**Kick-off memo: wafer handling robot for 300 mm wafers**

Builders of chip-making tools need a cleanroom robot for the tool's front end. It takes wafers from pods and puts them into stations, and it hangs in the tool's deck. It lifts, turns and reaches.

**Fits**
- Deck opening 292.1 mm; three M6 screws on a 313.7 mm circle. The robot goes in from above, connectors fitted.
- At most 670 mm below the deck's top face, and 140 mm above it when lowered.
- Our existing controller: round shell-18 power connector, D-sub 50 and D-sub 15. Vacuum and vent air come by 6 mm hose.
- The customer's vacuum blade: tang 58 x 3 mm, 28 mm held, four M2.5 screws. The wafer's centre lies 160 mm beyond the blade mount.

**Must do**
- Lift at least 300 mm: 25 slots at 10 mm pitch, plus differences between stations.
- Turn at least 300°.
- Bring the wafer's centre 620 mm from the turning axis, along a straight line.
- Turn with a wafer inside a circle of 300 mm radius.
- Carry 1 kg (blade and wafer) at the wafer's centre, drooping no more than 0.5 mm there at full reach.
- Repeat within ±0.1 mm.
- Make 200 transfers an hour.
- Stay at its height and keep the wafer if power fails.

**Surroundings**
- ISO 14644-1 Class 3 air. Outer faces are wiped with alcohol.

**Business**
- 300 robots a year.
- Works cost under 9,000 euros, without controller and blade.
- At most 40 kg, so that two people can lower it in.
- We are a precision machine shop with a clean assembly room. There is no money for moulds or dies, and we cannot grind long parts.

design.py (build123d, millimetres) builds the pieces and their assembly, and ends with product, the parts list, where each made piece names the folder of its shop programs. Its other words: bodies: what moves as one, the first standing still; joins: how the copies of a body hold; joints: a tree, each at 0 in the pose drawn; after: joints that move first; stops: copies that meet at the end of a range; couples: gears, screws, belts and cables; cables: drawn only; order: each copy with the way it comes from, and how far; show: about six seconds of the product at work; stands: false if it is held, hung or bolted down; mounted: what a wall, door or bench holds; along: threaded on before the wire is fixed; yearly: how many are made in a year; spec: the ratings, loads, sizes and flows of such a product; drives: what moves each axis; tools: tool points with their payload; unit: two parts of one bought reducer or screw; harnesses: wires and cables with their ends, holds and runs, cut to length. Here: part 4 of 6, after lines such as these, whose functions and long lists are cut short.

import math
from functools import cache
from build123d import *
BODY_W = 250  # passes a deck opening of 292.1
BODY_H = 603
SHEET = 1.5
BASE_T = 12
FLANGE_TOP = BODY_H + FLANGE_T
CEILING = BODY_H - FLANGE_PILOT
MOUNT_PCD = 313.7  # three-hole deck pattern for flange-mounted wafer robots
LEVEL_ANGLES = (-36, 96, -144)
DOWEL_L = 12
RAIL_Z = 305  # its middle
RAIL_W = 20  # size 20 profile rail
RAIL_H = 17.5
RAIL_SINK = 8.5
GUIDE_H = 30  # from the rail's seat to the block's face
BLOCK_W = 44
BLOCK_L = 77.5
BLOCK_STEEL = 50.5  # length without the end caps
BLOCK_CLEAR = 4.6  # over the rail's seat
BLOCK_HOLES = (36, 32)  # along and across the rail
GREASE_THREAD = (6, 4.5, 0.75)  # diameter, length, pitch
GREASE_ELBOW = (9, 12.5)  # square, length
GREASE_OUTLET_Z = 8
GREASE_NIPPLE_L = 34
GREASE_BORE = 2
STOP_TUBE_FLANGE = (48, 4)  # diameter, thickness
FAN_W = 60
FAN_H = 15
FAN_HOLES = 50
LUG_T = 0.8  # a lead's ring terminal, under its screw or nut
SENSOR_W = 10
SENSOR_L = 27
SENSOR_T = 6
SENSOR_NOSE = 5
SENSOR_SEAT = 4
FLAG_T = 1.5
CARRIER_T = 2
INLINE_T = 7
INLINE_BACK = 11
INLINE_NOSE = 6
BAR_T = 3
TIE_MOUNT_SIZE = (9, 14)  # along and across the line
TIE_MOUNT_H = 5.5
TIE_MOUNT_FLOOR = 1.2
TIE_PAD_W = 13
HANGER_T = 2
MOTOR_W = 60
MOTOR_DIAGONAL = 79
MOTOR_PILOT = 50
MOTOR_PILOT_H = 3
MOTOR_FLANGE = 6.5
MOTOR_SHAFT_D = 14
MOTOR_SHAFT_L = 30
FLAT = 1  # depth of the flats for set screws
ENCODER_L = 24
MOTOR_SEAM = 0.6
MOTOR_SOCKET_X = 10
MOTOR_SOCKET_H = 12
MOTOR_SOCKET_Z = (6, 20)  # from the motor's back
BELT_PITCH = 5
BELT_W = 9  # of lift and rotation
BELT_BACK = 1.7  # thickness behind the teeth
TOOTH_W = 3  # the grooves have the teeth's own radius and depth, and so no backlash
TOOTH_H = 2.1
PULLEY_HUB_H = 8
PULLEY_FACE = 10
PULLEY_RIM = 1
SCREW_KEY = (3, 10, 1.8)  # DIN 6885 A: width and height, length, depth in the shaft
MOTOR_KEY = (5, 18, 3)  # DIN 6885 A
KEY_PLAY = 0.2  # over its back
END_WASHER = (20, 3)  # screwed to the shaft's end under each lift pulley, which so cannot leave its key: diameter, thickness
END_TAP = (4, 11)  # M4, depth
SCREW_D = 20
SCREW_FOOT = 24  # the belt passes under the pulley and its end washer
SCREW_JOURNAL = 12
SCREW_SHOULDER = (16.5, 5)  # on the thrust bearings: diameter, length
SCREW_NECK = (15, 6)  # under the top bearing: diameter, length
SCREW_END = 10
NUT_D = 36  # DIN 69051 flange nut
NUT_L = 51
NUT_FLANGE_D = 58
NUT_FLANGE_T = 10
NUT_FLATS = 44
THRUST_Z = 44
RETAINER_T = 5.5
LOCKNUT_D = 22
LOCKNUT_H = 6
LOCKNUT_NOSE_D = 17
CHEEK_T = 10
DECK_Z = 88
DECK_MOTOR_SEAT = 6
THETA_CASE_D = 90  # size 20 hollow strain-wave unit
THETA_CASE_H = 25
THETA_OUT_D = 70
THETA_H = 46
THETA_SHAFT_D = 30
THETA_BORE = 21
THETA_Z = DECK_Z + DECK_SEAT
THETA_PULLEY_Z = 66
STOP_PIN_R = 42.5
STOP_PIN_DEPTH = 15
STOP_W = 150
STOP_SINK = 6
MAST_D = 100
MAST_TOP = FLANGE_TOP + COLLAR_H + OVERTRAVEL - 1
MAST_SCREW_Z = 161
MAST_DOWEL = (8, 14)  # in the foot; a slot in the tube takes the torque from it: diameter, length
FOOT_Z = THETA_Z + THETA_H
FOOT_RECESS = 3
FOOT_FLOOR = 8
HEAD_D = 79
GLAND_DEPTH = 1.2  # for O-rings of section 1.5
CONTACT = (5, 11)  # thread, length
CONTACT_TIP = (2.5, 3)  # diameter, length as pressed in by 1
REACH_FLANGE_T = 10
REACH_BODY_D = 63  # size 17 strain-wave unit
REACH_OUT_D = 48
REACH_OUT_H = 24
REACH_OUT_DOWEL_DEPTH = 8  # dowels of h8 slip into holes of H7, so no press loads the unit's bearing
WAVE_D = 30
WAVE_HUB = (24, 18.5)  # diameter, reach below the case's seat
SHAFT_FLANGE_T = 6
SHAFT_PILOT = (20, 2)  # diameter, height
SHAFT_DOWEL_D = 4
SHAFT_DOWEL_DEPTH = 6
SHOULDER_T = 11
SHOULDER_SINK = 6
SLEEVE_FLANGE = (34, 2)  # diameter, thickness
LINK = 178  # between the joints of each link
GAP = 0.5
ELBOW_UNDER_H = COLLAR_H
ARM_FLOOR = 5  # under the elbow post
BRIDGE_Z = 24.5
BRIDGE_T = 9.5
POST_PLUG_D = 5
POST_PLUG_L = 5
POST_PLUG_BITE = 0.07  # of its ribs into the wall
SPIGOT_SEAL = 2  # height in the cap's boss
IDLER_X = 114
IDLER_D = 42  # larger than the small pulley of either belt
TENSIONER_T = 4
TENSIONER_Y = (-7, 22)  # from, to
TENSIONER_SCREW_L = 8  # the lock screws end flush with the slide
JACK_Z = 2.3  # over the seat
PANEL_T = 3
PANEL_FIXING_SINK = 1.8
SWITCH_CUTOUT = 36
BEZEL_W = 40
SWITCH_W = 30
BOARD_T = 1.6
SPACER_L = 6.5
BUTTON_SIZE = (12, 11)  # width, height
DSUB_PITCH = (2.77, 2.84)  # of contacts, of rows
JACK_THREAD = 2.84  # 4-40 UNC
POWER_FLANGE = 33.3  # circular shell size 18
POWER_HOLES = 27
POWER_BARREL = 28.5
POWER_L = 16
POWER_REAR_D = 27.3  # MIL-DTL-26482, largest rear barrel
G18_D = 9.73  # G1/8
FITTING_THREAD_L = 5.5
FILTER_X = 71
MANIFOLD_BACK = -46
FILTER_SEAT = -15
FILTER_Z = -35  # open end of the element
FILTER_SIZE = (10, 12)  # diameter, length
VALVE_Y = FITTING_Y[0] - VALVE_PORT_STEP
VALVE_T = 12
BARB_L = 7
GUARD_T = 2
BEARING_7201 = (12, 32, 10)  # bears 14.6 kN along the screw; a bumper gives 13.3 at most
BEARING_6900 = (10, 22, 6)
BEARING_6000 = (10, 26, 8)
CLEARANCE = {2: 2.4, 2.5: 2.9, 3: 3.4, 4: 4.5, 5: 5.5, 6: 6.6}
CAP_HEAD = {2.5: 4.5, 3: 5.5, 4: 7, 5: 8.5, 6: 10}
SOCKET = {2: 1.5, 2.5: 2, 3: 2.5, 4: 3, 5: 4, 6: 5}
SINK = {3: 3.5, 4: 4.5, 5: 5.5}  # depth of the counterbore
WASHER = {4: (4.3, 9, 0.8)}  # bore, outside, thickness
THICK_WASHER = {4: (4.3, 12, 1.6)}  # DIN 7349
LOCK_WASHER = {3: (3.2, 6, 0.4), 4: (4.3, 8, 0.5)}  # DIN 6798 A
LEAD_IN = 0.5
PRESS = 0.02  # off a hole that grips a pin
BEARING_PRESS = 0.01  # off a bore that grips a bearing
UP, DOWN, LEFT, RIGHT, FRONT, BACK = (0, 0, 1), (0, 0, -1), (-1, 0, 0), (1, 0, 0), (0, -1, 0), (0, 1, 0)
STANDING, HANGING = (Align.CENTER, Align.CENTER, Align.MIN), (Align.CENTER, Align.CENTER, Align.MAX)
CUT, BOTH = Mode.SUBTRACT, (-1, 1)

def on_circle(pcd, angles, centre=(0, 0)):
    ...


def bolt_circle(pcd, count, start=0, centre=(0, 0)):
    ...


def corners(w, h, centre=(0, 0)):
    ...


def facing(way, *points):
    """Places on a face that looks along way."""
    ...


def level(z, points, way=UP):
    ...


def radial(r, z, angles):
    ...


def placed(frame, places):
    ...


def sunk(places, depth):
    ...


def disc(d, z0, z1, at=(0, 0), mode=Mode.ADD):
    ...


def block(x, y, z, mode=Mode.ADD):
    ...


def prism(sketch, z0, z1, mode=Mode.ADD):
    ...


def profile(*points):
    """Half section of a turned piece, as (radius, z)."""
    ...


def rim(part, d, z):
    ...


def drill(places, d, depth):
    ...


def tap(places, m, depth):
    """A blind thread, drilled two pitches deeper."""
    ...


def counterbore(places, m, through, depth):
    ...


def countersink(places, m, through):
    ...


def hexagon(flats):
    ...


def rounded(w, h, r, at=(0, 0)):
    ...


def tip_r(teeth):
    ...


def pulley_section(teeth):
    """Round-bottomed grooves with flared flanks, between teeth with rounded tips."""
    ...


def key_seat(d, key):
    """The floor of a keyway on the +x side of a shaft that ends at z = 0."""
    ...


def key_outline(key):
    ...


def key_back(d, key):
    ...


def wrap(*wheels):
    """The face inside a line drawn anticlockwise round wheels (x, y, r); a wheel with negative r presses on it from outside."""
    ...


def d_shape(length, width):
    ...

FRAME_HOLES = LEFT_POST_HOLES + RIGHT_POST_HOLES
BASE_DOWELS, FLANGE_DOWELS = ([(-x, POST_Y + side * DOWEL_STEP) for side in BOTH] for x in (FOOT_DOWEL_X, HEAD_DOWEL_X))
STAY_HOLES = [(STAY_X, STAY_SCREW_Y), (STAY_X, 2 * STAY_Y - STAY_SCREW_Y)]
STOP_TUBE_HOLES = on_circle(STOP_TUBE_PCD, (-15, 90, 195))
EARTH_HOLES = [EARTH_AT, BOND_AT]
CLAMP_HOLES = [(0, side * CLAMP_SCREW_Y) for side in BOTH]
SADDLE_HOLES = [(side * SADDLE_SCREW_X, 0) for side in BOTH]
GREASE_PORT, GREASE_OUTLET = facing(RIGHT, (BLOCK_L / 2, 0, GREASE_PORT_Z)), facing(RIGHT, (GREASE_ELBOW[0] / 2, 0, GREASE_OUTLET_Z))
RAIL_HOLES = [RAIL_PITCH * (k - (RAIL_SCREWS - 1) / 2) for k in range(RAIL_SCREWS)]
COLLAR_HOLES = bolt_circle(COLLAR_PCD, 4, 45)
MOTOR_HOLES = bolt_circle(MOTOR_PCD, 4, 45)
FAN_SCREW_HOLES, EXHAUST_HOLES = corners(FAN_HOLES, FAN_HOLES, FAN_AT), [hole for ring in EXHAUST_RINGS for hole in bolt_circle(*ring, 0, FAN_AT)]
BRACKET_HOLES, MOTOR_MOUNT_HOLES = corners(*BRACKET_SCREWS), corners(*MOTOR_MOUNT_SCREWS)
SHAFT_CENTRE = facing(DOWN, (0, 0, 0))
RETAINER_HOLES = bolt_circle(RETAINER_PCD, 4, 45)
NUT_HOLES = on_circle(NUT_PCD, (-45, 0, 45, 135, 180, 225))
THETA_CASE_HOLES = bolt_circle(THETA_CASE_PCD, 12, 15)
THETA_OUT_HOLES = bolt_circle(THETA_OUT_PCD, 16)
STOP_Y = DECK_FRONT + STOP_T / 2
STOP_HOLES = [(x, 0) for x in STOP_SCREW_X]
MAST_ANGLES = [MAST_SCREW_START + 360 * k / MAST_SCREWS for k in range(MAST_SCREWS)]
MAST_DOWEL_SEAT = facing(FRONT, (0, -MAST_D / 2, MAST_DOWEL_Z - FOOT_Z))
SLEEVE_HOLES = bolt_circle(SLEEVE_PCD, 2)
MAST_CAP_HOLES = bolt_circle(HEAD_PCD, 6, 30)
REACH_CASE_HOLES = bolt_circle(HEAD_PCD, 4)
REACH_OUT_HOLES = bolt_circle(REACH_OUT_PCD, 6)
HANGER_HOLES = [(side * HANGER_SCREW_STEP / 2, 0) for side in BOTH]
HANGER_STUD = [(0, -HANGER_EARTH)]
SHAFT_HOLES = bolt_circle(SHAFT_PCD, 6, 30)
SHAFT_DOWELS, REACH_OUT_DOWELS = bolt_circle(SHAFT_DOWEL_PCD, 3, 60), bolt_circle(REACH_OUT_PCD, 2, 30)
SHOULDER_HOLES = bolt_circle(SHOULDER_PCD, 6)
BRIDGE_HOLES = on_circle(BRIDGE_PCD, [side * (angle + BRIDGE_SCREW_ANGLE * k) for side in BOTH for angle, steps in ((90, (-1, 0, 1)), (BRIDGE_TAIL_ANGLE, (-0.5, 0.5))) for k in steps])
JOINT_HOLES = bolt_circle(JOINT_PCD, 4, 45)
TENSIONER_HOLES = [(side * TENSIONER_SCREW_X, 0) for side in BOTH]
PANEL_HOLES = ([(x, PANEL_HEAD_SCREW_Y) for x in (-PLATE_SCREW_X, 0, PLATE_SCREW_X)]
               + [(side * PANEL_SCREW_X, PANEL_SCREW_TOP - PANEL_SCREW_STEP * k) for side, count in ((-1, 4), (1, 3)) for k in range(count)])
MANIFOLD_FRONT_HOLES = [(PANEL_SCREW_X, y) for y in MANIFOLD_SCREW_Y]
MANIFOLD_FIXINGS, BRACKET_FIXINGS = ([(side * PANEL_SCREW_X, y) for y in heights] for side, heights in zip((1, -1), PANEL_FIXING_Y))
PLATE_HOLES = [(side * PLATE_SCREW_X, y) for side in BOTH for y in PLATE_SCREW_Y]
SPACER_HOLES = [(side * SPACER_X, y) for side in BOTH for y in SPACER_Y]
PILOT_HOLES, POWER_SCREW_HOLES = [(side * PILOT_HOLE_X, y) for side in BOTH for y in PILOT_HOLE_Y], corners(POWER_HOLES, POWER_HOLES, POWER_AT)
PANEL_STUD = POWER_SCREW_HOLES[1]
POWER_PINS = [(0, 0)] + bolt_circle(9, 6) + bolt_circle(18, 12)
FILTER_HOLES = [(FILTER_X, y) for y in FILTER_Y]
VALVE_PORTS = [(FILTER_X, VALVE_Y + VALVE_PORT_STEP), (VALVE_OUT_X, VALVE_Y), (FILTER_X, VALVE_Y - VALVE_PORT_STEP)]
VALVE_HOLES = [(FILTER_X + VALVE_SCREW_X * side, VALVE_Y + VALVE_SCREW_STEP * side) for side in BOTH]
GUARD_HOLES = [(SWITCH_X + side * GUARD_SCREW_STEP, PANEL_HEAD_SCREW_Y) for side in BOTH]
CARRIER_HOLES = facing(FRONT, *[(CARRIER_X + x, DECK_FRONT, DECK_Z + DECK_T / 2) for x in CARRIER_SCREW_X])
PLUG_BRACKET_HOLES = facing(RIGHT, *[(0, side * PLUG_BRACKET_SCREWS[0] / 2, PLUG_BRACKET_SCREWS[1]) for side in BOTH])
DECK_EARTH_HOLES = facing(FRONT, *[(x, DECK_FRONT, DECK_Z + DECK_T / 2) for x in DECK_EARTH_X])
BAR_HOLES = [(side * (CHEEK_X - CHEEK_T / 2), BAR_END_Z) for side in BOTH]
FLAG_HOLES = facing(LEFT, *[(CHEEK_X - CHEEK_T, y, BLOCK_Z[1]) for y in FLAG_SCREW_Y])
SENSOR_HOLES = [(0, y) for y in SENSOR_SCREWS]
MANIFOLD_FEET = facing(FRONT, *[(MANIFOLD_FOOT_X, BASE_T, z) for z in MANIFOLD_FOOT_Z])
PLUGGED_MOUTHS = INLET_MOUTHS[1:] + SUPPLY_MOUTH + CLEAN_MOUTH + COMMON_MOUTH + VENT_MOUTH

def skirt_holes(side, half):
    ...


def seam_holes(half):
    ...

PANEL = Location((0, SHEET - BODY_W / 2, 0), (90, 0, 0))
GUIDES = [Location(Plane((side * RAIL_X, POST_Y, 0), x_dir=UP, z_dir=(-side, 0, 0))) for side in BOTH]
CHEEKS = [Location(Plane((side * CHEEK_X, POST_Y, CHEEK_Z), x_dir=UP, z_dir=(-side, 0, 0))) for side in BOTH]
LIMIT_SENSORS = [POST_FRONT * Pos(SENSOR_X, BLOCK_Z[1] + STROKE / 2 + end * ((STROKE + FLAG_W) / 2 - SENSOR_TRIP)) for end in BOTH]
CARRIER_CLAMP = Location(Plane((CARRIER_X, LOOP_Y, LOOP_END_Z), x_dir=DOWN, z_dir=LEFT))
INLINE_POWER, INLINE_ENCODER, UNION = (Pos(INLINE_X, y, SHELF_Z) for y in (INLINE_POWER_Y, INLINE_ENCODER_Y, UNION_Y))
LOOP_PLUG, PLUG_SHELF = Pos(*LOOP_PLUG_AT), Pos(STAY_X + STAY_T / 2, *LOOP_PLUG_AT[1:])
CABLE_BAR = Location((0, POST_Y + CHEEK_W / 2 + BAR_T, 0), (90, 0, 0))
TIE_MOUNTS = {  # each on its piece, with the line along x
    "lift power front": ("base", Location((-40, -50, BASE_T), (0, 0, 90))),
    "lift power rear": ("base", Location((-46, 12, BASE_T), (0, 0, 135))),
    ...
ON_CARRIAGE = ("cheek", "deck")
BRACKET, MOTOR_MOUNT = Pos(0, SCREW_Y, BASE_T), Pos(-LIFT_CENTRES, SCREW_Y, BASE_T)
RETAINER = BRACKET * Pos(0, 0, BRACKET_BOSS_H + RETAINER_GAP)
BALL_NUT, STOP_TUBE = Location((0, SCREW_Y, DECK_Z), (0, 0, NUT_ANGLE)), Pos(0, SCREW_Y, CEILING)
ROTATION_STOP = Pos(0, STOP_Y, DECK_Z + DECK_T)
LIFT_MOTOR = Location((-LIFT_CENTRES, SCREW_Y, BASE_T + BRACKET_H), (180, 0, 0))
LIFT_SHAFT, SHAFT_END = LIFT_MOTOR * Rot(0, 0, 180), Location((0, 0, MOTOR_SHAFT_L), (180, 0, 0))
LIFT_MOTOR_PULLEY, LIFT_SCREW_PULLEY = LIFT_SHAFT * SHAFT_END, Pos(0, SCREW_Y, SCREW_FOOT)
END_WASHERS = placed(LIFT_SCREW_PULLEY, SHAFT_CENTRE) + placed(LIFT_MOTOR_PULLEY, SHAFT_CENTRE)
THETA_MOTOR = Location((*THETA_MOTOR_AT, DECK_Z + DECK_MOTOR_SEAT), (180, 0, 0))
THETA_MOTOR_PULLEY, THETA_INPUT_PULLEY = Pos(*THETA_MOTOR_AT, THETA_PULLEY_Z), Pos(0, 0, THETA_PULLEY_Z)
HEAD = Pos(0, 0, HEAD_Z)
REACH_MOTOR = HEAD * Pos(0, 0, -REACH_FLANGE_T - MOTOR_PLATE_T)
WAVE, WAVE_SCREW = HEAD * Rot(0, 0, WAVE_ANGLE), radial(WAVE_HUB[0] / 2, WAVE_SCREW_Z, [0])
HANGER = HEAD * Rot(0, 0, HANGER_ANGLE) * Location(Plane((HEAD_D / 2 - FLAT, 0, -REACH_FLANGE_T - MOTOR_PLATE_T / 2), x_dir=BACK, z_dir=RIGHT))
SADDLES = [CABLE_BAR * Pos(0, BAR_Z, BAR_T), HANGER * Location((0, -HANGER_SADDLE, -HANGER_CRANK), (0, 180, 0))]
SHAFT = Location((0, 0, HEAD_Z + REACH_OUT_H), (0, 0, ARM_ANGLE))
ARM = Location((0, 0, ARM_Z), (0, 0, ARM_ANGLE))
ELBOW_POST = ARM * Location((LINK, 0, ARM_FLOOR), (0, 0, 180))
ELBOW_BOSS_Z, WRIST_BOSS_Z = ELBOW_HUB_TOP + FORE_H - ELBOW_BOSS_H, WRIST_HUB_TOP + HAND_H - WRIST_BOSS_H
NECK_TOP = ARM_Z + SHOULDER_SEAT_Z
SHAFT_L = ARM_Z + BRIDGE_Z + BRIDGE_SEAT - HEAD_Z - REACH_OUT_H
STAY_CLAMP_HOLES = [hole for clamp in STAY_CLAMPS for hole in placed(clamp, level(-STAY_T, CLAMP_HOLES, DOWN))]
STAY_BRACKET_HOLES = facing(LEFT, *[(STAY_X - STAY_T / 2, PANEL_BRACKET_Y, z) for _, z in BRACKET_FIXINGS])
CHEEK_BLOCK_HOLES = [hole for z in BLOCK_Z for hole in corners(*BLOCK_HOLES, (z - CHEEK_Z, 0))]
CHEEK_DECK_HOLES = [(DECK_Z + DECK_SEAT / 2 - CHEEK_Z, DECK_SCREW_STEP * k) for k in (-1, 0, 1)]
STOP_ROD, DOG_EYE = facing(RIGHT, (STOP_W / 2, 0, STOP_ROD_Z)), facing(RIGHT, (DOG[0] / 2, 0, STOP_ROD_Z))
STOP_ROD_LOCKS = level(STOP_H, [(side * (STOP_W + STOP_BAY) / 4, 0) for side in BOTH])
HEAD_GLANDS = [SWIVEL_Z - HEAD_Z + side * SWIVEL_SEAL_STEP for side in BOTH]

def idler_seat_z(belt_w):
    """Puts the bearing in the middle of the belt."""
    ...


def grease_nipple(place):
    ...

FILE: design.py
def guide_block():
    with BuildPart() as runner:
        block((-BLOCK_STEEL / 2, BLOCK_STEEL / 2), (-BLOCK_W / 2, BLOCK_W / 2), (BLOCK_CLEAR, GUIDE_H))
        block((-BLOCK_L / 2, BLOCK_L / 2), (GAP - BLOCK_W / 2, BLOCK_W / 2 - GAP), (BLOCK_CLEAR, GUIDE_H - 1))  # return caps and wipers
        block((-BLOCK_L, BLOCK_L), (-RAIL_W / 2 - 0.03, RAIL_W / 2 + 0.03), (0, RAIL_H + 0.03), CUT)
        for side in BOTH:
            block((-BLOCK_L / 2, BLOCK_L / 2), (side * (RAIL_W / 2 - 1), side * (RAIL_W / 2 + 1)), (7.6, 12.4))  # ball rows
        drill(level(GUIDE_H, corners(*BLOCK_HOLES)), 5, 7)
        drill(GREASE_PORT, GREASE_THREAD[0], GREASE_THREAD[1] + 1)
    return runner.part


def grease_elbow():
    (d, thread_l, _), (square, length) = GREASE_THREAD, GREASE_ELBOW
    with BuildPart() as elbow:
        prism(rounded(square, square, 1.5), 0, length)
        disc(d, -thread_l, 0)
        disc(GREASE_BORE, -thread_l, GREASE_OUTLET_Z, mode=CUT)
        drill(GREASE_OUTLET, d, thread_l + 1.5)
    return elbow.part


def long_nipple():
    d, thread_l, _ = GREASE_THREAD
    with BuildPart() as nipple:
        disc(d, -thread_l, 0)
        prism(hexagon(d + 1), 0, GREASE_NIPPLE_L - 9.5)
        grease_nipple(Pos(0, 0, GREASE_NIPPLE_L - 9.5))
        disc(GREASE_BORE, -thread_l, GREASE_NIPPLE_L - 1, mode=CUT)
    return nipple.part


def ball_screw():
    thrust, top = THRUST_Z - SCREW_FOOT, CEILING - SCREW_FOOT
    shoulder = thrust + 2 * BEARING_7201[2]
    with BuildPart() as screw:
        disc(SCREW_END, 0, top + BEARING_6900[2])
        disc(SCREW_END + BEARING_PRESS, top, top + BEARING_6900[2])  # m5 in the top bearing
        disc(SCREW_JOURNAL, thrust - 7, shoulder)
        disc(SCREW_NECK[0], shoulder, top)
        disc(SCREW_SHOULDER[0], shoulder, shoulder + SCREW_SHOULDER[1])
        disc(SCREW_D, shoulder + SCREW_SHOULDER[1], top - SCREW_NECK[1])
        tap(SHAFT_CENTRE, *END_TAP)
        extrude(key_seat(SCREW_END, SCREW_KEY) * key_outline(SCREW_KEY), amount=SCREW_KEY[0], mode=CUT)
    return screw.part


def ball_nut():
    with BuildPart() as nut:
        disc(NUT_FLANGE_D, -NUT_FLANGE_T, 0)
        Box(NUT_FLANGE_D, NUT_FLATS, 2 * NUT_FLANGE_T, mode=Mode.INTERSECT)
        disc(NUT_D, 0, NUT_L - NUT_FLANGE_T)
        disc(SCREW_D + 0.1, -NUT_L, NUT_L, mode=CUT)
        drill(level(0, NUT_HOLES), CLEARANCE[6], NUT_FLANGE_T)
        grease_nipple(*facing(BACK, (0, NUT_FLATS / 2, -NUT_FLANGE_T / 2)))
    return nut.part


@cache
def servo_case(length):
    """The mounting face lies at z = 0; the power and encoder sockets stand on the +y side."""
    with BuildPart() as case:
        with BuildSketch():
            Rectangle(MOTOR_W, MOTOR_W)
            Circle(MOTOR_DIAGONAL / 2, mode=Mode.INTERSECT)
        extrude(amount=-length)
        with BuildSketch(Plane.XY.offset(-MOTOR_FLANGE)):
            with GridLocations(MOTOR_W, MOTOR_W, 2, 2):
                RectangleRounded(19, 19, 4)
        extrude(amount=-length, mode=CUT)
        with BuildSketch(Plane.XY.offset(-2 * MOTOR_FLANGE), Plane.XY.offset(ENCODER_L - length)):  # seams of the end shield and the encoder's cover
            Rectangle(MOTOR_W, MOTOR_W)
            Rectangle(MOTOR_W - 2 * MOTOR_SEAM, MOTOR_W - 2 * MOTOR_SEAM, mode=CUT)
        extrude(amount=MOTOR_SEAM, mode=CUT)
        disc(MOTOR_PILOT - 0.02, 0, MOTOR_PILOT_H)
        for side in BOTH:
            block((side * MOTOR_SOCKET_X - 7, side * MOTOR_SOCKET_X + 7), (MOTOR_W / 2, MOTOR_W / 2 + MOTOR_SOCKET_H), [z - length for z in MOTOR_SOCKET_Z])
        disc(MOTOR_SHAFT_D + 0.1, -40, MOTOR_PILOT_H, mode=CUT)
        drill(level(0, MOTOR_HOLES), CLEARANCE[4], MOTOR_FLANGE)
    return case.part


@cache
def servo_shaft(key=None):
    with BuildPart() as shaft:
        disc(MOTOR_SHAFT_D, -39.9, MOTOR_SHAFT_L)
        if key:
            extrude(SHAFT_END * key_seat(MOTOR_SHAFT_D, key) * key_outline(key), amount=key[0], mode=CUT)
            tap(placed(SHAFT_END, SHAFT_CENTRE), *END_TAP)
        else:
            block((MOTOR_SHAFT_D / 2 - FLAT, MOTOR_SHAFT_D), (-MOTOR_SHAFT_D, MOTOR_SHAFT_D), (MOTOR_PILOT_H + 1, MOTOR_SHAFT_L), CUT)
    return shaft.part


def theta_case():
    with BuildPart() as case:
        disc(THETA_CASE_D - 0.02, 0, THETA_CASE_H)
        disc(THETA_OUT_D + 0.1, 10, THETA_CASE_H, mode=CUT)
        disc(THETA_SHAFT_D + 0.1, 0, THETA_CASE_H, mode=CUT)
        drill(level(THETA_CASE_H, THETA_CASE_HOLES), CLEARANCE[3], THETA_CASE_H)
    return case.part


def theta_output():
    with BuildPart() as output:
        disc(THETA_OUT_D - 0.02, 10.05, THETA_H)
        disc(THETA_SHAFT_D + 0.1, 0, THETA_H, mode=CUT)
        drill(level(THETA_H, THETA_OUT_HOLES), 3, 8)
    return output.part


def theta_input():
    foot = THETA_PULLEY_Z - THETA_Z
    with BuildPart() as shaft:
        disc(THETA_SHAFT_D, foot, THETA_H - 1)
        disc(THETA_BORE, foot, THETA_H, mode=CUT)
        block((THETA_SHAFT_D / 2 - FLAT, THETA_SHAFT_D), (-THETA_SHAFT_D, THETA_SHAFT_D), (foot, foot + PULLEY_HUB_H), CUT)
    return shaft.part


def reach_case():
    with BuildPart() as case:
        disc(HEAD_D, -REACH_FLANGE_T, 0)
        disc(REACH_BODY_D - 0.02, 0, REACH_OUT_H - 1)
        disc(MOTOR_PILOT - 0.02, -REACH_FLANGE_T - 2, 0)
        disc(REACH_OUT_D + 0.1, -8, REACH_OUT_H, mode=CUT)
        disc(WAVE_D + 0.1, -REACH_FLANGE_T - 2, REACH_OUT_H, mode=CUT)
        drill(level(0, REACH_CASE_HOLES), CLEARANCE[4], REACH_FLANGE_T)
    return case.part


def reach_output():
    with BuildPart() as output:
        disc(REACH_OUT_D, -7.95 - REACH_OUT_H, 0)
        disc(WAVE_D + 0.1, -8 - REACH_OUT_H, 9 - REACH_OUT_H, mode=CUT)
        disc(SHAFT_PILOT[0], -SHAFT_PILOT[1] - 1, 0, mode=CUT)
        drill(level(0, REACH_OUT_HOLES), 4, 8)
        drill(level(0, REACH_OUT_DOWELS), SHAFT_DOWEL_D + PRESS, REACH_OUT_DOWEL_DEPTH)
    return output.part


def wave_generator():
    with BuildPart() as cam:
        disc(WAVE_D, -8, 8)
        disc(WAVE_HUB[0], -WAVE_HUB[1], 0)
        disc(MOTOR_SHAFT_D, -WAVE_HUB[1], 8, mode=CUT)
        block((MOTOR_SHAFT_D / 2 - FLAT, MOTOR_SHAFT_D / 2 + FLAT), (-MOTOR_SHAFT_D / 2, MOTOR_SHAFT_D / 2), (-8, 8))
        drill(sunk(WAVE_SCREW, -1), 4, WAVE_HUB[0] / 2)
    return cam.part


def pulley_screw(teeth, bore, hub_h):
    """The mouth of the set screw's hole: in the hub, or in a groove if there is none."""
    return radial(bore / 2 + 6, hub_h / 2, [0]) if hub_h else radial(tip_r(teeth) - TOOTH_H, PULLEY_RIM + PULLEY_FACE / 2, [0])


def drive_pulley(teeth, bore, flanged=False, hub_h=PULLEY_HUB_H, key=None):
    """A stock pulley, hub down. The driven one is flanged; the motor's is plain, and slides into the belt."""
    top = hub_h + PULLEY_FACE + 2 * PULLEY_RIM
    with BuildPart() as pulley:
        prism(pulley_section(teeth), hub_h, top)
        if flanged:
            for z in (hub_h, top - PULLEY_RIM):
                disc(2 * tip_r(teeth) + 6, z, z + PULLEY_RIM)
        if hub_h:
            disc(bore + 12, 0, hub_h)
        disc(bore, 0, top, mode=CUT)
        if key:
            block((0, key_back(bore, key) + KEY_PLAY), (-key[0] / 2, key[0] / 2), (0, top), CUT)
        mouth = pulley_screw(teeth, bore, hub_h)
        drill(sunk(mouth, -TOOTH_H), 4 if hub_h else 3, mouth[0].position.X)
    return pulley.part


def belt(*pulleys, idlers=(), width=BELT_W):
    """A toothed belt round pulleys (x, y, teeth, angle of a tooth gap); idlers (x, y) run on its back."""
    wheels = [(x, y, tip_r(teeth)) for x, y, teeth, _ in pulleys]
    for x, y in idlers:
        wheels.insert(1 if y < 0 else 2, (x, y, -IDLER_D / 2 - BELT_BACK))
    inside, back = wrap(*wheels), wrap(*[(x, y, r + BELT_BACK) for x, y, r in wheels])
    land = inside.wire()
    gaps = [Vector(gap) for x, y, teeth, start in pulleys for gap in bolt_circle(2 * tip_r(teeth), teeth, start, (x, y))]
    meshed = sorted(land.param_at_point(gap) for gap in gaps if land.distance_to(gap) < 1e-6)
    places = []
    for first, last in zip(meshed, meshed[1:] + [meshed[0] + 1]):
        count = round((last - first) * land.length / BELT_PITCH)
        places += [(first + (last - first) * k / count) % 1 for k in range(count)]
    with BuildPart() as band:
        with BuildSketch():
            add(back)
            add(inside, mode=CUT)
            with Locations(*[Location(Plane(land @ share, x_dir=land % share, z_dir=UP)) for share in places]):
                SlotOverall(2 * TOOTH_H, TOOTH_W, rotation=90)
            add(back, mode=Mode.INTERSECT)
        extrude(amount=width)
    return band.part


def link_belt(root_teeth, root_angle, end_teeth, idler_y, width):
    return belt((0, 0, root_teeth, root_angle), (LINK, 0, end_teeth, 0), idlers=[(IDLER_X, idler_y)], width=width)


def parallel_key(size):
    with BuildPart() as key:
        prism(key_outline(size), 0, size[0])
    return key.part


def end_washer():
    d, thick = END_WASHER
    with BuildPart() as washer:
        disc(d, 0, thick)
        chamfer(rim(washer, d, thick), LEAD_IN)
        countersink([Pos(0, 0, thick)], END_TAP[0], thick)
    return washer.part


def locknut():
    with BuildPart() as nut:
        disc(LOCKNUT_NOSE_D, 0, 1)  # bears on the inner ring only
        disc(LOCKNUT_D, 1, LOCKNUT_H)
        with PolarLocations(LOCKNUT_D / 2, 4):
            Box(4, 3, LOCKNUT_H, align=STANDING, mode=CUT)
        disc(SCREW_JOURNAL, 0, LOCKNUT_H, mode=CUT)
    return nut.part


@cache
def inner_ring(bore, outside, width):
    with BuildPart() as ring:
        disc(bore + 0.32 * (outside - bore), 0, width)
        disc(bore, 0, width, mode=CUT)
    return ring.part


@cache
def outer_ring(bore, outside, width):
    with BuildPart() as ring:
        disc(outside, 0, width)
        chamfer(ring.edges().filter_by(GeomType.CIRCLE), 0.3)
        disc(bore + 0.32 * (outside - bore) + 0.1, 0, width, mode=CUT)
    return ring.part


def buffer(d, bore, height):
    with BuildPart() as pad:
        disc(d, 0, height)
        if bore:
            disc(bore, 0, height, mode=CUT)
    return pad.part


def earthing_contact():
    """Its tip lies at the origin."""
    (m, length), (tip_d, tip_l) = CONTACT, CONTACT_TIP
    with BuildPart() as contact:
        disc(tip_d, 0, tip_l)
        disc(m, tip_l, tip_l + length)
        prism(hexagon(m / 2), tip_l + length - 2, tip_l + length, CUT)
    return contact.part


def fan():
    with BuildPart() as unit:
        prism(rounded(FAN_W, FAN_W, 4), 0, FAN_H)
        disc(FAN_W - 3, 0, FAN_H, mode=CUT)
        disc(22, 0, FAN_H - 1)
        with PolarLocations(19.5, 4, 45):
            Box(20, 2, 2, align=STANDING)
        with Locations((0, 0, 8)), PolarLocations(18, 7):
            Box(18, 12, 1, rotation=(40, 0, 0))
        drill(level(FAN_H, corners(FAN_HOLES, FAN_HOLES)), CLEARANCE[4], FAN_H)
    return unit.part


def switch_bezel():
    half = SWITCH_CUTOUT / 2
    with BuildPart() as bezel:
        prism(rounded(BEZEL_W, BEZEL_W, 1), 0, 4)
        chamfer(bezel.edges().group_by(Axis.Z)[-1], 0.8)
        prism(rounded(SWITCH_CUTOUT - 0.2, SWITCH_CUTOUT - 0.2, 1), -10, 0)
        with BuildSketch(Plane.XZ):  # catches behind the panel
            Polygon((-half - 0.6, -PANEL_T), (0.1 - half, -9), (half - 0.1, -9), (half + 0.6, -PANEL_T), align=None)
        extrude(amount=5, both=True)
        Box(SWITCH_W - 1, SWITCH_W - 1, 30, mode=CUT)
        block((-SWITCH_W / 2, SWITCH_W / 2), (-SWITCH_W / 2, SWITCH_W / 2), (2, 4), CUT)
        block((1.3 - half, half - 1.3), (-6, 6), (-10, 0), CUT)
    return bezel.part


SWITCH_PORT = Location(((SWITCH_W - 1) / 2 - BARB_L, -9, -14), (0, 90, 0))


def vacuum_switch():
    half = (SWITCH_W - 1) / 2
    with BuildPart() as switch:
        block((-SWITCH_W / 2, SWITCH_W / 2), (-SWITCH_W / 2, SWITCH_W / 2), (2, 5))
        block((-half, half), (-half, half), (-17, 2))
        with BuildSketch(Plane.YZ):  # catches behind the bezel
            Polygon((-half - 0.5, -10), (-half, -14), (half, -14), (half + 0.5, -10), align=None)
        extrude(amount=4, both=True)
        block((-13.5, 13.5), (-2, 10), (4, 5), CUT)
        for x in (-9, 0, 9):
            prism(rounded(6, 5, 2, (x, -9)), 5, 5.8)
        block((half - BARB_L, half), (-half, -4), (-17, -10.5), CUT)
        with Locations(SWITCH_PORT):
            Cylinder(1.4, BARB_L, align=STANDING)
        drill([SWITCH_PORT * Pos(0, 0, BARB_L)], 1.4, BARB_L + 3)
    return switch.part


def switch_display():
    with BuildPart() as window:
        block((-13.5, 13.5), (-2, 10), (4, 5))
    return window.part


def button_switch():
    with BuildPart() as switch:
        Box(12, 12, 4.5, align=STANDING)
        block((-2.05, 2.05), (-2.05, 2.05), (0.5, 4.5), CUT)
    return switch.part


def button_cap():
    with BuildPart() as cap:
        prism(rounded(*BUTTON_SIZE, 1), 5.5, SPACER_L + 4)
        chamfer(cap.edges().group_by(Axis.Z)[-1], 0.6)
        block((-2, 2), (-2, 2), (1.5, 5.5))
    return cap.part


def dsub_shell(spacing, length, width):
    with BuildPart() as shell:
        prism(rounded(spacing + 5.8, width + 4.4, 1), -1, 0)
        prism(d_shape(length + 1, width + 1), 0, 6)
        for side in BOTH:
            disc(5, -SPACER_L, 0, (side * spacing / 2, 0))
            disc(JACK_THREAD, -5, 0, (side * spacing / 2, 0), CUT)
        prism(d_shape(length, width), -1, 6, CUT)
    return shell.part


def dsub_contacts(rows):
    return [(DSUB_PITCH[0] * (k - (count - 1) / 2), DSUB_PITCH[1] * ((len(rows) - 1) / 2 - row)) for row, count in enumerate(rows) for k in range(count)]


def dsub_insert(length, width, rows, male):
    with BuildPart() as insert:
        prism(d_shape(length, width), -SPACER_L, 0 if male else 6)
        with Locations(*dsub_contacts(rows)):
            Cylinder(0.5, 5 if male else 6, align=STANDING, mode=Mode.ADD if male else CUT)
    return insert.part


def jack_screw():
    with BuildPart() as screw:
        prism(hexagon(4.75), 0, 4.5)
        disc(JACK_THREAD, -5.5, 0)
        disc(JACK_THREAD, 0.8, 4.5, mode=CUT)
    return screw.part


def power_shell():
    with BuildPart() as shell:
        prism(rounded(POWER_FLANGE, POWER_FLANGE, 3), 0, 3)
        disc(POWER_BARREL, 0, POWER_L)
        chamfer(rim(shell, POWER_BARREL, POWER_L), 0.6)
        disc(POWER_REAR_D, -12, 0)
        disc(25, 3, POWER_L, mode=CUT)
        disc(22, -12, 3, mode=CUT)
        drill(level(3, corners(POWER_HOLES, POWER_HOLES)), 3.2, 3)
    return shell.part


def power_insert():
    with BuildPart() as insert:
        disc(22, -12, 3)
        disc(25, 3, POWER_L - 1)
        disc(24, 7, POWER_L, mode=CUT)
        with Locations(*level(7, POWER_PINS)):
            Cylinder(0.8, 6, align=STANDING)
    return insert.part


def push_in_fitting():
    with BuildPart() as fitting:
        prism(hexagon(13), 0, 6)
        disc(11, 6, 14)
        disc(8, 14, 15.5)
        disc(10.5, 15.5, 17)
        disc(G18_D, -FITTING_THREAD_L, 0)
        disc(6, 3, 17, mode=CUT)
        disc(4, -FITTING_THREAD_L, 3, mode=CUT)
    return fitting.part


def filter_element():
    with BuildPart() as cup:
        disc(FILTER_SIZE[0], 0, FILTER_SIZE[1])
        disc(FILTER_SIZE[0] - 4, 0, FILTER_SIZE[1] - 2, mode=CUT)
    return cup.part


def solenoid_valve():
    centred = Pos(-FILTER_X, -VALVE_Y)
    with BuildPart() as valve:
        block((-8.5, 8.5), (-18, 18), (-VALVE_T, 0))
        block((-8, 8), (18, 48), (-18, -1))
        drill(placed(centred, level(0, VALVE_HOLES)), CLEARANCE[2.5], VALVE_T)
        drill(placed(centred, level(0, VALVE_PORTS)), 2, 6)
    return valve.part


def barb_profile(m):
    """For hose of 4 x 2.5."""
    return profile((0, -3), (m / 2, -3), (m / 2, 2.5), (1.25, 2.5), (1.25, 4.5), (1.55, 4.5), (1.1, BARB_L), (0, BARB_L))


def barb(m):
    with BuildPart() as fitting:
        prism(hexagon(m + 1.5), 0, 2.5)
        revolve(barb_profile(m), Axis.Z)
        disc(1.5, -3, BARB_L, mode=CUT)
    return fitting.part


ELBOW_OUTLET = Location((1, 0, 3.8), (0, 90, 0))


def elbow_barb(m):
    """Its barb points along +x."""
    with BuildPart() as fitting:
        Box(m + 2, m + 2, 6.5, align=STANDING)
        disc(m, -3, 0)
        with Locations(ELBOW_OUTLET):
            Cylinder(1.4, BARB_L, align=STANDING)
        disc(1.5, -3, 5, mode=CUT)
        drill([ELBOW_OUTLET * Pos(0, 0, BARB_L)], 1.4, BARB_L + 1)
    return fitting.part


UNION_HEX_H, UNION_THREAD_L = 2.5, 6
UNION_BARBS = [Location(), Location((0, 0, UNION_HEX_H - UNION_THREAD_L), (180, 0, 0))]


def hose_union():
    """A bulkhead fitting M5 with a barb at each end."""
    with BuildPart() as fitting:
        prism(hexagon(7), 0, UNION_HEX_H)
        for end in UNION_BARBS:
            revolve(end * barb_profile(5), Axis.Z)
        disc(1.5, -UNION_THREAD_L - BARB_L, BARB_L, mode=CUT)
    return fitting.part


def sealing_plug():
    """A ball is pressed into its ribbed sleeve and spreads it."""
    with BuildPart() as plug:
        disc(POST_PLUG_D, -POST_PLUG_L, 0)
        chamfer(rim(plug, POST_PLUG_D, 0), 0.3)
        with Locations(*[(0, 0, k - POST_PLUG_L / 2) for k in (-1, 0, 1)]):
            Cylinder(POST_PLUG_D / 2 + POST_PLUG_BITE, 0.6)
        disc(POST_PLUG_D - 1.2, -POST_PLUG_L, -POST_PLUG_L / 2, mode=CUT)
        with Locations((0, 0, -POST_PLUG_L / 2)):
            Sphere(POST_PLUG_D / 2 - 0.4)
    return plug.part

def inline_housing(width):
    """Snaps into the shelf from above, mouth down."""
    half = INLINE_T / 2
    with BuildPart() as housing:
        block((-half, half), (-width / 2, width / 2), (-INLINE_NOSE, INLINE_BACK))
        Box(INLINE_T + 3, width + 1, 1.5, align=STANDING)
        with BuildSketch(Plane.XZ):
            Polygon((-half - 0.6, -CARRIER_T), (-half, 1 - INLINE_NOSE), (half, 1 - INLINE_NOSE), (half + 0.6, -CARRIER_T), align=None)
        extrude(amount=2, both=True)
        block((0.7 - half, half - 0.7), (0.7 - width / 2, width / 2 - 0.7), (-INLINE_NOSE, 0), CUT)
    return housing.part


def limit_sensor():
    """The sensing spot lies over the origin; the lead leaves at the far end."""
    with BuildPart() as sensor:
        prism(rounded(SENSOR_W, SENSOR_L, 1, (0, SENSOR_NOSE - SENSOR_L / 2)), 0, SENSOR_T)
        counterbore(level(SENSOR_T, SENSOR_HOLES), 3, SENSOR_T, SENSOR_T - SENSOR_SEAT)
    return sensor.part


def tie_mount():
    with BuildPart() as mount:
        prism(rounded(*TIE_MOUNT_SIZE, 1.5), 0, TIE_MOUNT_H)
        block((-2, 2), (-TIE_MOUNT_SIZE[1], TIE_MOUNT_SIZE[1]), (3, TIE_MOUNT_H - 1.2), CUT)
        disc(6.2, TIE_MOUNT_FLOOR, TIE_MOUNT_H, mode=CUT)
        disc(CLEARANCE[3], 0, TIE_MOUNT_H, mode=CUT)
    return mount.part


def adhesive_tie_mount():
    with BuildPart() as mount:
        Box(TIE_PAD_W, TIE_PAD_W, 1, align=STANDING)
        Box(9, 6, TIE_MOUNT_H, align=STANDING)
        block((-2, 2), (-3, 3), (2, TIE_MOUNT_H - 1.2), CUT)
    return mount.part


def board_spacer():
    with BuildPart() as spacer:
        disc(4.5, 0, SPACER_L)
        disc(2.2, 0, SPACER_L, mode=CUT)
    return spacer.part


@cache
def standard_part(name):
    """Screws, nuts, pins and O-rings to their standards' sizes."""
    kind, size = name.split()
    m, length = (*map(float, size.lstrip("M").split("x")), 0)[:2]
    with BuildPart() as part:
        if kind == "ISO4762":
            disc(CAP_HEAD[m], 0, m)
            chamfer(rim(part, CAP_HEAD[m], m), 0.1 * m)
            disc(m, -length, 0)
            prism(hexagon(SOCKET[m]), 0.45 * m, m, CUT)
        elif kind == "ISO7380":
            with BuildSketch(Plane.XZ):
                with BuildLine():
                    Polyline((0.42 * m, 0.55 * m), (0, 0.55 * m), (0, -length), (m / 2, -length), (m / 2, 0), (0.95 * m, 0), (0.95 * m, 0.1 * m))
                    RadiusArc((0.42 * m, 0.55 * m), (0.95 * m, 0.1 * m), m)
                make_face()
            revolve(axis=Axis.Z)
            prism(hexagon(0.65 * m), 0.2 * m, m, CUT)
        elif kind == "ISO10642":
            revolve(profile((0, 0), (0, -length), (m / 2, -length), (m / 2, -0.62 * m), (1.12 * m, 0)), Axis.Z)
            prism(hexagon(0.65 * m), -0.44 * m, 0, CUT)
        elif kind == "ISO4026":
            disc(m, -length, 0)
            chamfer(rim(part, m, -length), 0.12 * m)
            prism(hexagon(m / 2), -0.4 * length, 0, CUT)
        elif kind in ("ISO2338", "ISO8734"):
            disc(m, 0, length)
            chamfer(part.edges().filter_by(GeomType.CIRCLE), 0.1 * m)
        elif kind in ("ISO7089", "DIN7349"):
            bore, d, thick = (WASHER if kind == "ISO7089" else THICK_WASHER)[m]
            disc(d, 0, thick)
            disc(bore, 0, thick, mode=CUT)
        elif kind == "DIN6798":  # its teeth bite through the anodising
            bore, d, thick = LOCK_WASHER[m]
            with BuildSketch():
                Circle(d / 2)
                Circle(bore / 2, mode=CUT)
                with PolarLocations(d / 2, 11):
                    Rectangle(m / 2, 0.3, mode=CUT)
            extrude(amount=thick)
        elif kind == "ORING":
            Torus((m + length) / 2, length / 2)
        else:
            flats, height = {"ISO4032 M2": (4, 1.6), "ISO4032 M3": (5.5, 2.4), "ISO4032 M4": (7, 3.2), "ISO4035 M5": (8, 2.7)}[name]
            prism(hexagon(flats), 0, height)
            chamfered = profile((0, 0), (0.47 * flats, 0), (0.6 * flats, 0.08 * flats), (0.6 * flats, height - 0.08 * flats), (0.47 * flats, height), (0, height))
            revolve(chamfered, Axis.Z, mode=Mode.INTERSECT)
            disc(m, 0, height, mode=CUT)
    return part.part


# ---------------------------------------------------------------- standard parts: standard, body, places

def set_screw(pulley, bore):
    return placed(pulley, radial(bore / 2 - FLAT + 6, PULLEY_HUB_H / 2, [0]))


def motor_screws(motor):
    return placed(motor, level(-MOTOR_FLANGE, MOTOR_HOLES, DOWN))


def tensioner_screws(link, body, slide, belt_w, jack_l):
    bearing_top = slide * Pos(0, 0, idler_seat_z(belt_w) + BEARING_6000[2])
    return {f"{link} tensioner screw": (f"ISO7380 M4x{TENSIONER_SCREW_L}", body, placed(slide, level(TENSIONER_T - TENSIONER_SCREW_L, TENSIONER_HOLES, DOWN))),
            f"{link} belt jack screw": (f"ISO4026 M4x{jack_l}", body, placed(slide, facing(BACK, (0, TENSIONER_Y[1] + jack_l, JACK_Z)))),
            f"{link} idler washer": ("DIN7349 M4", body, [bearing_top]),
            f"{link} idler screw": ("ISO7380 M4x10", body, sunk([bearing_top], -THICK_WASHER[4][2]))}


# On the lift drive, the carriage, the mast and the arm, every thread in metal is set with a low-outgassing thread locker.
STANDARD = {
    "Base dowel": ("ISO2338 5x12", "frame", level(BASE_T - DOWEL_L / 2, BASE_DOWELS)),
    "Flange dowel": ("ISO2338 5x12", "frame", level(CEILING - DOWEL_L / 2, FLANGE_DOWELS)),
    "Post screw": ("ISO4762 M5x16", "frame", level(SINK[5], FRAME_HOLES, DOWN)),
    "Stay screw": ("ISO4762 M5x16", "frame", level(SINK[5], STAY_HOLES, DOWN)),
    "Flange screw": ("ISO4762 M5x20", "frame", level(FLANGE_TOP - SINK[5], FRAME_HOLES + STAY_HOLES[:1])),
    "Levelling screw": ("ISO4026 M8x10", "frame", level(BODY_H + 10, on_circle(MOUNT_PCD, LEVEL_ANGLES))),
    "Collar screw": ("ISO4762 M3x10", "frame", level(CEILING + SINK[3], COLLAR_HOLES, DOWN)),
    "Rail screw": ("ISO4762 M5x20", "frame", [guide * Pos(RAIL_Z + x, 0, RAIL_H - RAIL_SINK) for guide in GUIDES for x in RAIL_HOLES]),
    "Bracket screw": ("ISO4762 M5x16", "frame", placed(BRACKET, level(SINK[5] - BASE_T, BRACKET_HOLES, DOWN))),
    "Motor mount screw": ("ISO4762 M5x16", "frame", placed(MOTOR_MOUNT, level(SINK[5] - BASE_T, MOTOR_MOUNT_HOLES, DOWN))),
    "Retainer screw": ("ISO10642 M4x14", "frame", placed(RETAINER, level(RETAINER_T, RETAINER_HOLES))),
    "Stop tube screw": ("ISO4762 M3x10", "frame", placed(STOP_TUBE, level(-STOP_TUBE_FLANGE[1], STOP_TUBE_HOLES, DOWN))),
    "Lift motor screw": ("ISO4762 M4x12", "frame", motor_screws(LIFT_MOTOR)),
    "Fan screw": ("ISO4762 M4x25", "frame", level(BASE_T + FAN_H, FAN_SCREW_HOLES)),
    "Earth lock washer": ("DIN6798 M4", "frame", level(BASE_T, EARTH_HOLES)),
    "Earth screw": ("ISO7380 M4x8", "frame", level(BASE_T + LOCK_WASHER[4][2] + LUG_T, EARTH_HOLES)),
    "Panel earth screw": ("ISO7380 M3x10", "frame", placed(PANEL, level(3, [PANEL_STUD]))),
    "Panel earth washer": ("DIN6798 M3", "frame", placed(PANEL, level(-PANEL_T, [PANEL_STUD], DOWN))),
    "Panel earth nut": ("ISO4032 M3", "frame", placed(PANEL, level(-PANEL_T - LOCK_WASHER[3][2] - LUG_T, [PANEL_STUD], DOWN))),
    "Stay clamp screw": ("ISO4762 M3x16", "frame", STAY_CLAMP_HOLES),
    "Plug bracket screw": ("ISO7380 M3x8", "frame", placed(PLUG_SHELF, sunk(PLUG_BRACKET_HOLES, -CARRIER_T))),
    "Sensor screw": ("ISO7380 M3x10", "frame", [sensor * Pos(*hole, SENSOR_SEAT) for sensor in LIMIT_SENSORS for hole in SENSOR_HOLES]),
    "Tie screw": ("ISO7380 M3x8", "frame", sunk([place for on, place in TIE_MOUNTS.values() if on not in ON_CARRIAGE], -TIE_MOUNT_FLOOR)),
    "Guard screw": ("ISO10642 M3x8", "frame", placed(PANEL, level(0, GUARD_HOLES))),
    "Guard nut": ("ISO4032 M3", "frame", placed(PANEL, level(-PANEL_T - GUARD_T, GUARD_HOLES, DOWN))),
    "Seam screw": ("ISO4762 M3x8", "frame", seam_holes(BODY_W / 2 + SHEET)),
    "Skirt lock washer": ("DIN6798 M3", "frame", [hole for side in BOTH for hole in skirt_holes(side, BODY_W / 2)]),  # earths the covers
    "Skirt screw": ("ISO7380 M3x8", "frame", [hole for side in BOTH for hole in skirt_holes(side, BODY_W / 2 + LOCK_WASHER[3][2])]),
    "Panel screw": ("ISO7380 M3x6", "frame", placed(PANEL, level(SHEET, PANEL_HOLES))),
    "Long panel screw": ("ISO7380 M3x10", "frame", placed(PANEL, level(SHEET, MANIFOLD_FRONT_HOLES))),
    "Panel fixing screw": ("ISO7380 M3x8", "frame", placed(PANEL, level(-PANEL_FIXING_SINK, MANIFOLD_FIXINGS + BRACKET_FIXINGS))),
    "Panel bracket screw": ("ISO7380 M4x20", "frame", STAY_BRACKET_HOLES),
    "Plate screw": ("ISO7380 M3x5", "frame", placed(PANEL, level(SHEET, PLATE_HOLES))),
    "Socket screw": ("ISO7380 M3x6", "frame", placed(PANEL, level(3, [hole for hole in POWER_SCREW_HOLES if hole != PANEL_STUD]))),
    "Board screw": ("ISO10642 M2x12", "frame", placed(PANEL, level(SHEET, SPACER_HOLES))),
    "Board nut": ("ISO4032 M2", "frame", placed(PANEL, level(-SPACER_L - BOARD_T, SPACER_HOLES, DOWN))),
    "Manifold screw": ("ISO4762 M4x16", "frame", sunk(placed(PANEL, MANIFOLD_FEET), SINK[4] - BASE_T)),
    "Gallery plug": ("ISO4026 M5x4", "frame", placed(PANEL, PLUGGED_MOUTHS)),  # all screwed plugs and barbs are set with thread sealant
    "Valve screw": ("ISO4762 M2.5x16", "frame", placed(PANEL, level(MANIFOLD_BACK - VALVE_T, VALVE_HOLES, DOWN))),
    "Filter O-ring": ("ORING 16x1.5", "frame", placed(PANEL, level(FILTER_SEAT - 0.6, FILTER_HOLES))),
    "Element O-ring": ("ORING 7x1.5", "frame", placed(PANEL, level(FILTER_Z - GLAND_DEPTH / 2, FILTER_HOLES))),
    "Screw pulley set screw": ("ISO4026 M3x8", "lift screw", placed(LIFT_SCREW_PULLEY, radial(key_back(SCREW_END, SCREW_KEY) + 8, PULLEY_RIM + PULLEY_FACE / 2, [0]))),
    "Spindle end screw": ("ISO10642 M4x12", "lift screw", sunk(END_WASHERS[:1], -END_WASHER[1])),
    "Motor end screw": ("ISO10642 M4x12", "lift rotor", sunk(END_WASHERS[1:], -END_WASHER[1])),
    "Lift pulley set screw": ("ISO4026 M4x4", "lift rotor", placed(LIFT_MOTOR_PULLEY, radial(key_back(MOTOR_SHAFT_D, MOTOR_KEY) + 4, PULLEY_HUB_H / 2, [0]))),
    "Block screw": ("ISO4762 M5x10", "carriage", [cheek * place for cheek in CHEEKS for place in level(CHEEK_T - SINK[5], CHEEK_BLOCK_HOLES)]),
    "Deck screw": ("ISO4762 M5x12", "carriage", [cheek * place for cheek in CHEEKS for place in level(SINK[5], CHEEK_DECK_HOLES, DOWN)]),
    "Nut flange screw": ("ISO4762 M6x20", "carriage", placed(BALL_NUT, level(-NUT_FLANGE_T, NUT_HOLES, DOWN))),
    "Rotation case screw": ("ISO4762 M3x35", "carriage", level(THETA_Z + THETA_CASE_H, THETA_CASE_HOLES)),
    "Rotation motor screw": ("ISO4762 M4x18", "carriage", motor_screws(THETA_MOTOR)),
    "Rotation motor washer": ("ISO7089 M4", "carriage", placed(THETA_MOTOR, level(DECK_MOTOR_SEAT, MOTOR_HOLES))),
    "Rotation motor nut": ("ISO4032 M4", "carriage", placed(THETA_MOTOR, level(DECK_MOTOR_SEAT + WASHER[4][2], MOTOR_HOLES))),
    "Carrier screw": ("ISO4762 M4x10", "carriage", sunk(CARRIER_HOLES, -CARRIER_T)),
    "Deck earth washer": ("DIN6798 M4", "carriage", DECK_EARTH_HOLES),
    "Deck earth screw": ("ISO7380 M4x8", "carriage", sunk(DECK_EARTH_HOLES, -LOCK_WASHER[4][2] - LUG_T)),
    "Carrier clamp screw": ("ISO4762 M3x10", "carriage", placed(CARRIER_CLAMP, level(-CARRIER_T, CLAMP_HOLES, DOWN))),
    "Union nut": ("ISO4035 M5", "carriage", placed(UNION, level(-CARRIER_T, [(0, 0)], DOWN))),
    "Bar screw": ("ISO7380 M3x10", "carriage", placed(CABLE_BAR, level(0, BAR_HOLES, DOWN))),
    "Lower saddle screw": ("ISO7380 M3x12", "carriage", placed(SADDLES[0], level(-BAR_T, SADDLE_HOLES, DOWN))),
    "Flag screw": ("ISO7380 M3x8", "carriage", sunk(FLAG_HOLES, -FLAG_T)),
    "Carriage tie screw": ("ISO7380 M3x8", "carriage", sunk([place for on, place in TIE_MOUNTS.values() if on in ON_CARRIAGE], -TIE_MOUNT_FLOOR)),
    "Stop screw": ("ISO4762 M5x20", "carriage", placed(Pos(0, STOP_Y), level(DECK_Z + STOP_SINK, STOP_HOLES, DOWN))),
    "Stop rod": ("ISO8734 6x150", "carriage", placed(ROTATION_STOP, sunk(STOP_ROD, STOP_W))),
    "Stop rod set screw": ("ISO4026 M3x3", "carriage", placed(ROTATION_STOP, STOP_ROD_LOCKS)),
    "Input pulley set screw": ("ISO4026 M4x6", "rotation input", set_screw(THETA_INPUT_PULLEY, THETA_SHAFT_D)),
    "Rotation pulley set screw": ("ISO4026 M4x6", "rotation rotor", set_screw(THETA_MOTOR_PULLEY, MOTOR_SHAFT_D)),
    "Foot screw": ("ISO4762 M3x14", "mast", level(FOOT_Z + FOOT_FLOOR, THETA_OUT_HOLES)),
    "Sleeve screw": ("ISO7380 M3x8", "mast", level(FOOT_Z + FOOT_FLOOR + SLEEVE_FLANGE[1], SLEEVE_HOLES)),
    "Stop pin": ("ISO8734 8x26", "mast", level(FOOT_Z - FOOT_RECESS + STOP_PIN_DEPTH, [(0, STOP_PIN_R)], DOWN)),
    "Mast dowel": ("ISO2338 8x14", "mast", placed(Pos(0, 0, FOOT_Z), sunk(MAST_DOWEL_SEAT, MAST_DOWEL[1] - 1))),
    "Mast screw": ("ISO7380 M4x10", "mast", radial(MAST_D / 2, MAST_SCREW_Z, MAST_ANGLES)),
    "Head screw": ("ISO10642 M4x12", "mast", level(MAST_TOP, MAST_CAP_HOLES)),
    "Reach case screw": ("ISO4762 M4x30", "mast", placed(REACH_MOTOR, level(0, REACH_CASE_HOLES, DOWN))),
    "Reach motor screw": ("ISO4762 M4x16", "mast", motor_screws(REACH_MOTOR)),
    "Reach input set screw": ("ISO4026 M4x6", "reach rotor", placed(WAVE, WAVE_SCREW)),
    "Hanger screw": ("ISO7380 M3x8", "mast", placed(HANGER, level(HANGER_T, HANGER_HOLES))),
    "Mast earth screw": ("ISO10642 M3x6", "mast", placed(HANGER, level(0, HANGER_STUD, DOWN))),
    "Mast earth washer": ("DIN6798 M3", "mast", placed(HANGER, level(HANGER_T, HANGER_STUD))),
    "Mast earth nut": ("ISO4032 M3", "mast", placed(HANGER, level(HANGER_T + LOCK_WASHER[3][2] + LUG_T, HANGER_STUD))),
    "Upper saddle screw": ("ISO7380 M3x12", "mast", placed(SADDLES[1], level(-HANGER_T, SADDLE_HOLES, DOWN))),
    "Shoulder pulley screw": ("ISO4762 M4x12", "mast", level(NECK_TOP + SHOULDER_T - SHOULDER_SINK, SHOULDER_HOLES)),
    "Shaft screw": ("ISO4762 M4x12", "upper arm", placed(SHAFT, level(SHAFT_FLANGE_T, REACH_OUT_HOLES))),
    "Shaft dowel": ("ISO2338 4x12", "upper arm", placed(SHAFT, level(-REACH_OUT_DOWEL_DEPTH, REACH_OUT_DOWELS))),
    "Bridge dowel": ("ISO8734 4x12", "upper arm", placed(SHAFT, level(SHAFT_L - SHAFT_DOWEL_DEPTH, SHAFT_DOWELS))),
    "Shoulder O-ring": ("ORING 30x1.5", "mast", [HEAD * Pos(0, 0, z) for z in HEAD_GLANDS]),
    "Bridge O-ring": ("ORING 6x1.5", "upper arm", [SHAFT * Pos(0, 0, SHAFT_L - GLAND_DEPTH / 2)]),
    "Bridge centre screw": ("ISO10642 M4x16", "upper arm", placed(ARM, level(BRIDGE_Z + BRIDGE_T, SHAFT_HOLES))),
    "Bridge end screw": ("ISO4762 M3x12", "upper arm", placed(ARM, level(BRIDGE_Z + BRIDGE_T - SINK[3], BRIDGE_HOLES))),
    "Elbow post screw": ("ISO10642 M4x14", "upper arm", placed(ELBOW_POST, level(-ARM_FLOOR - ELBOW_UNDER_H, JOINT_HOLES, DOWN))),
    "Elbow O-ring": ("ORING 7.5x1.5", "forearm", [ELBOW_POST * Pos(0, 0, ELBOW_BOSS_Z + SPIGOT_SEAL)]),
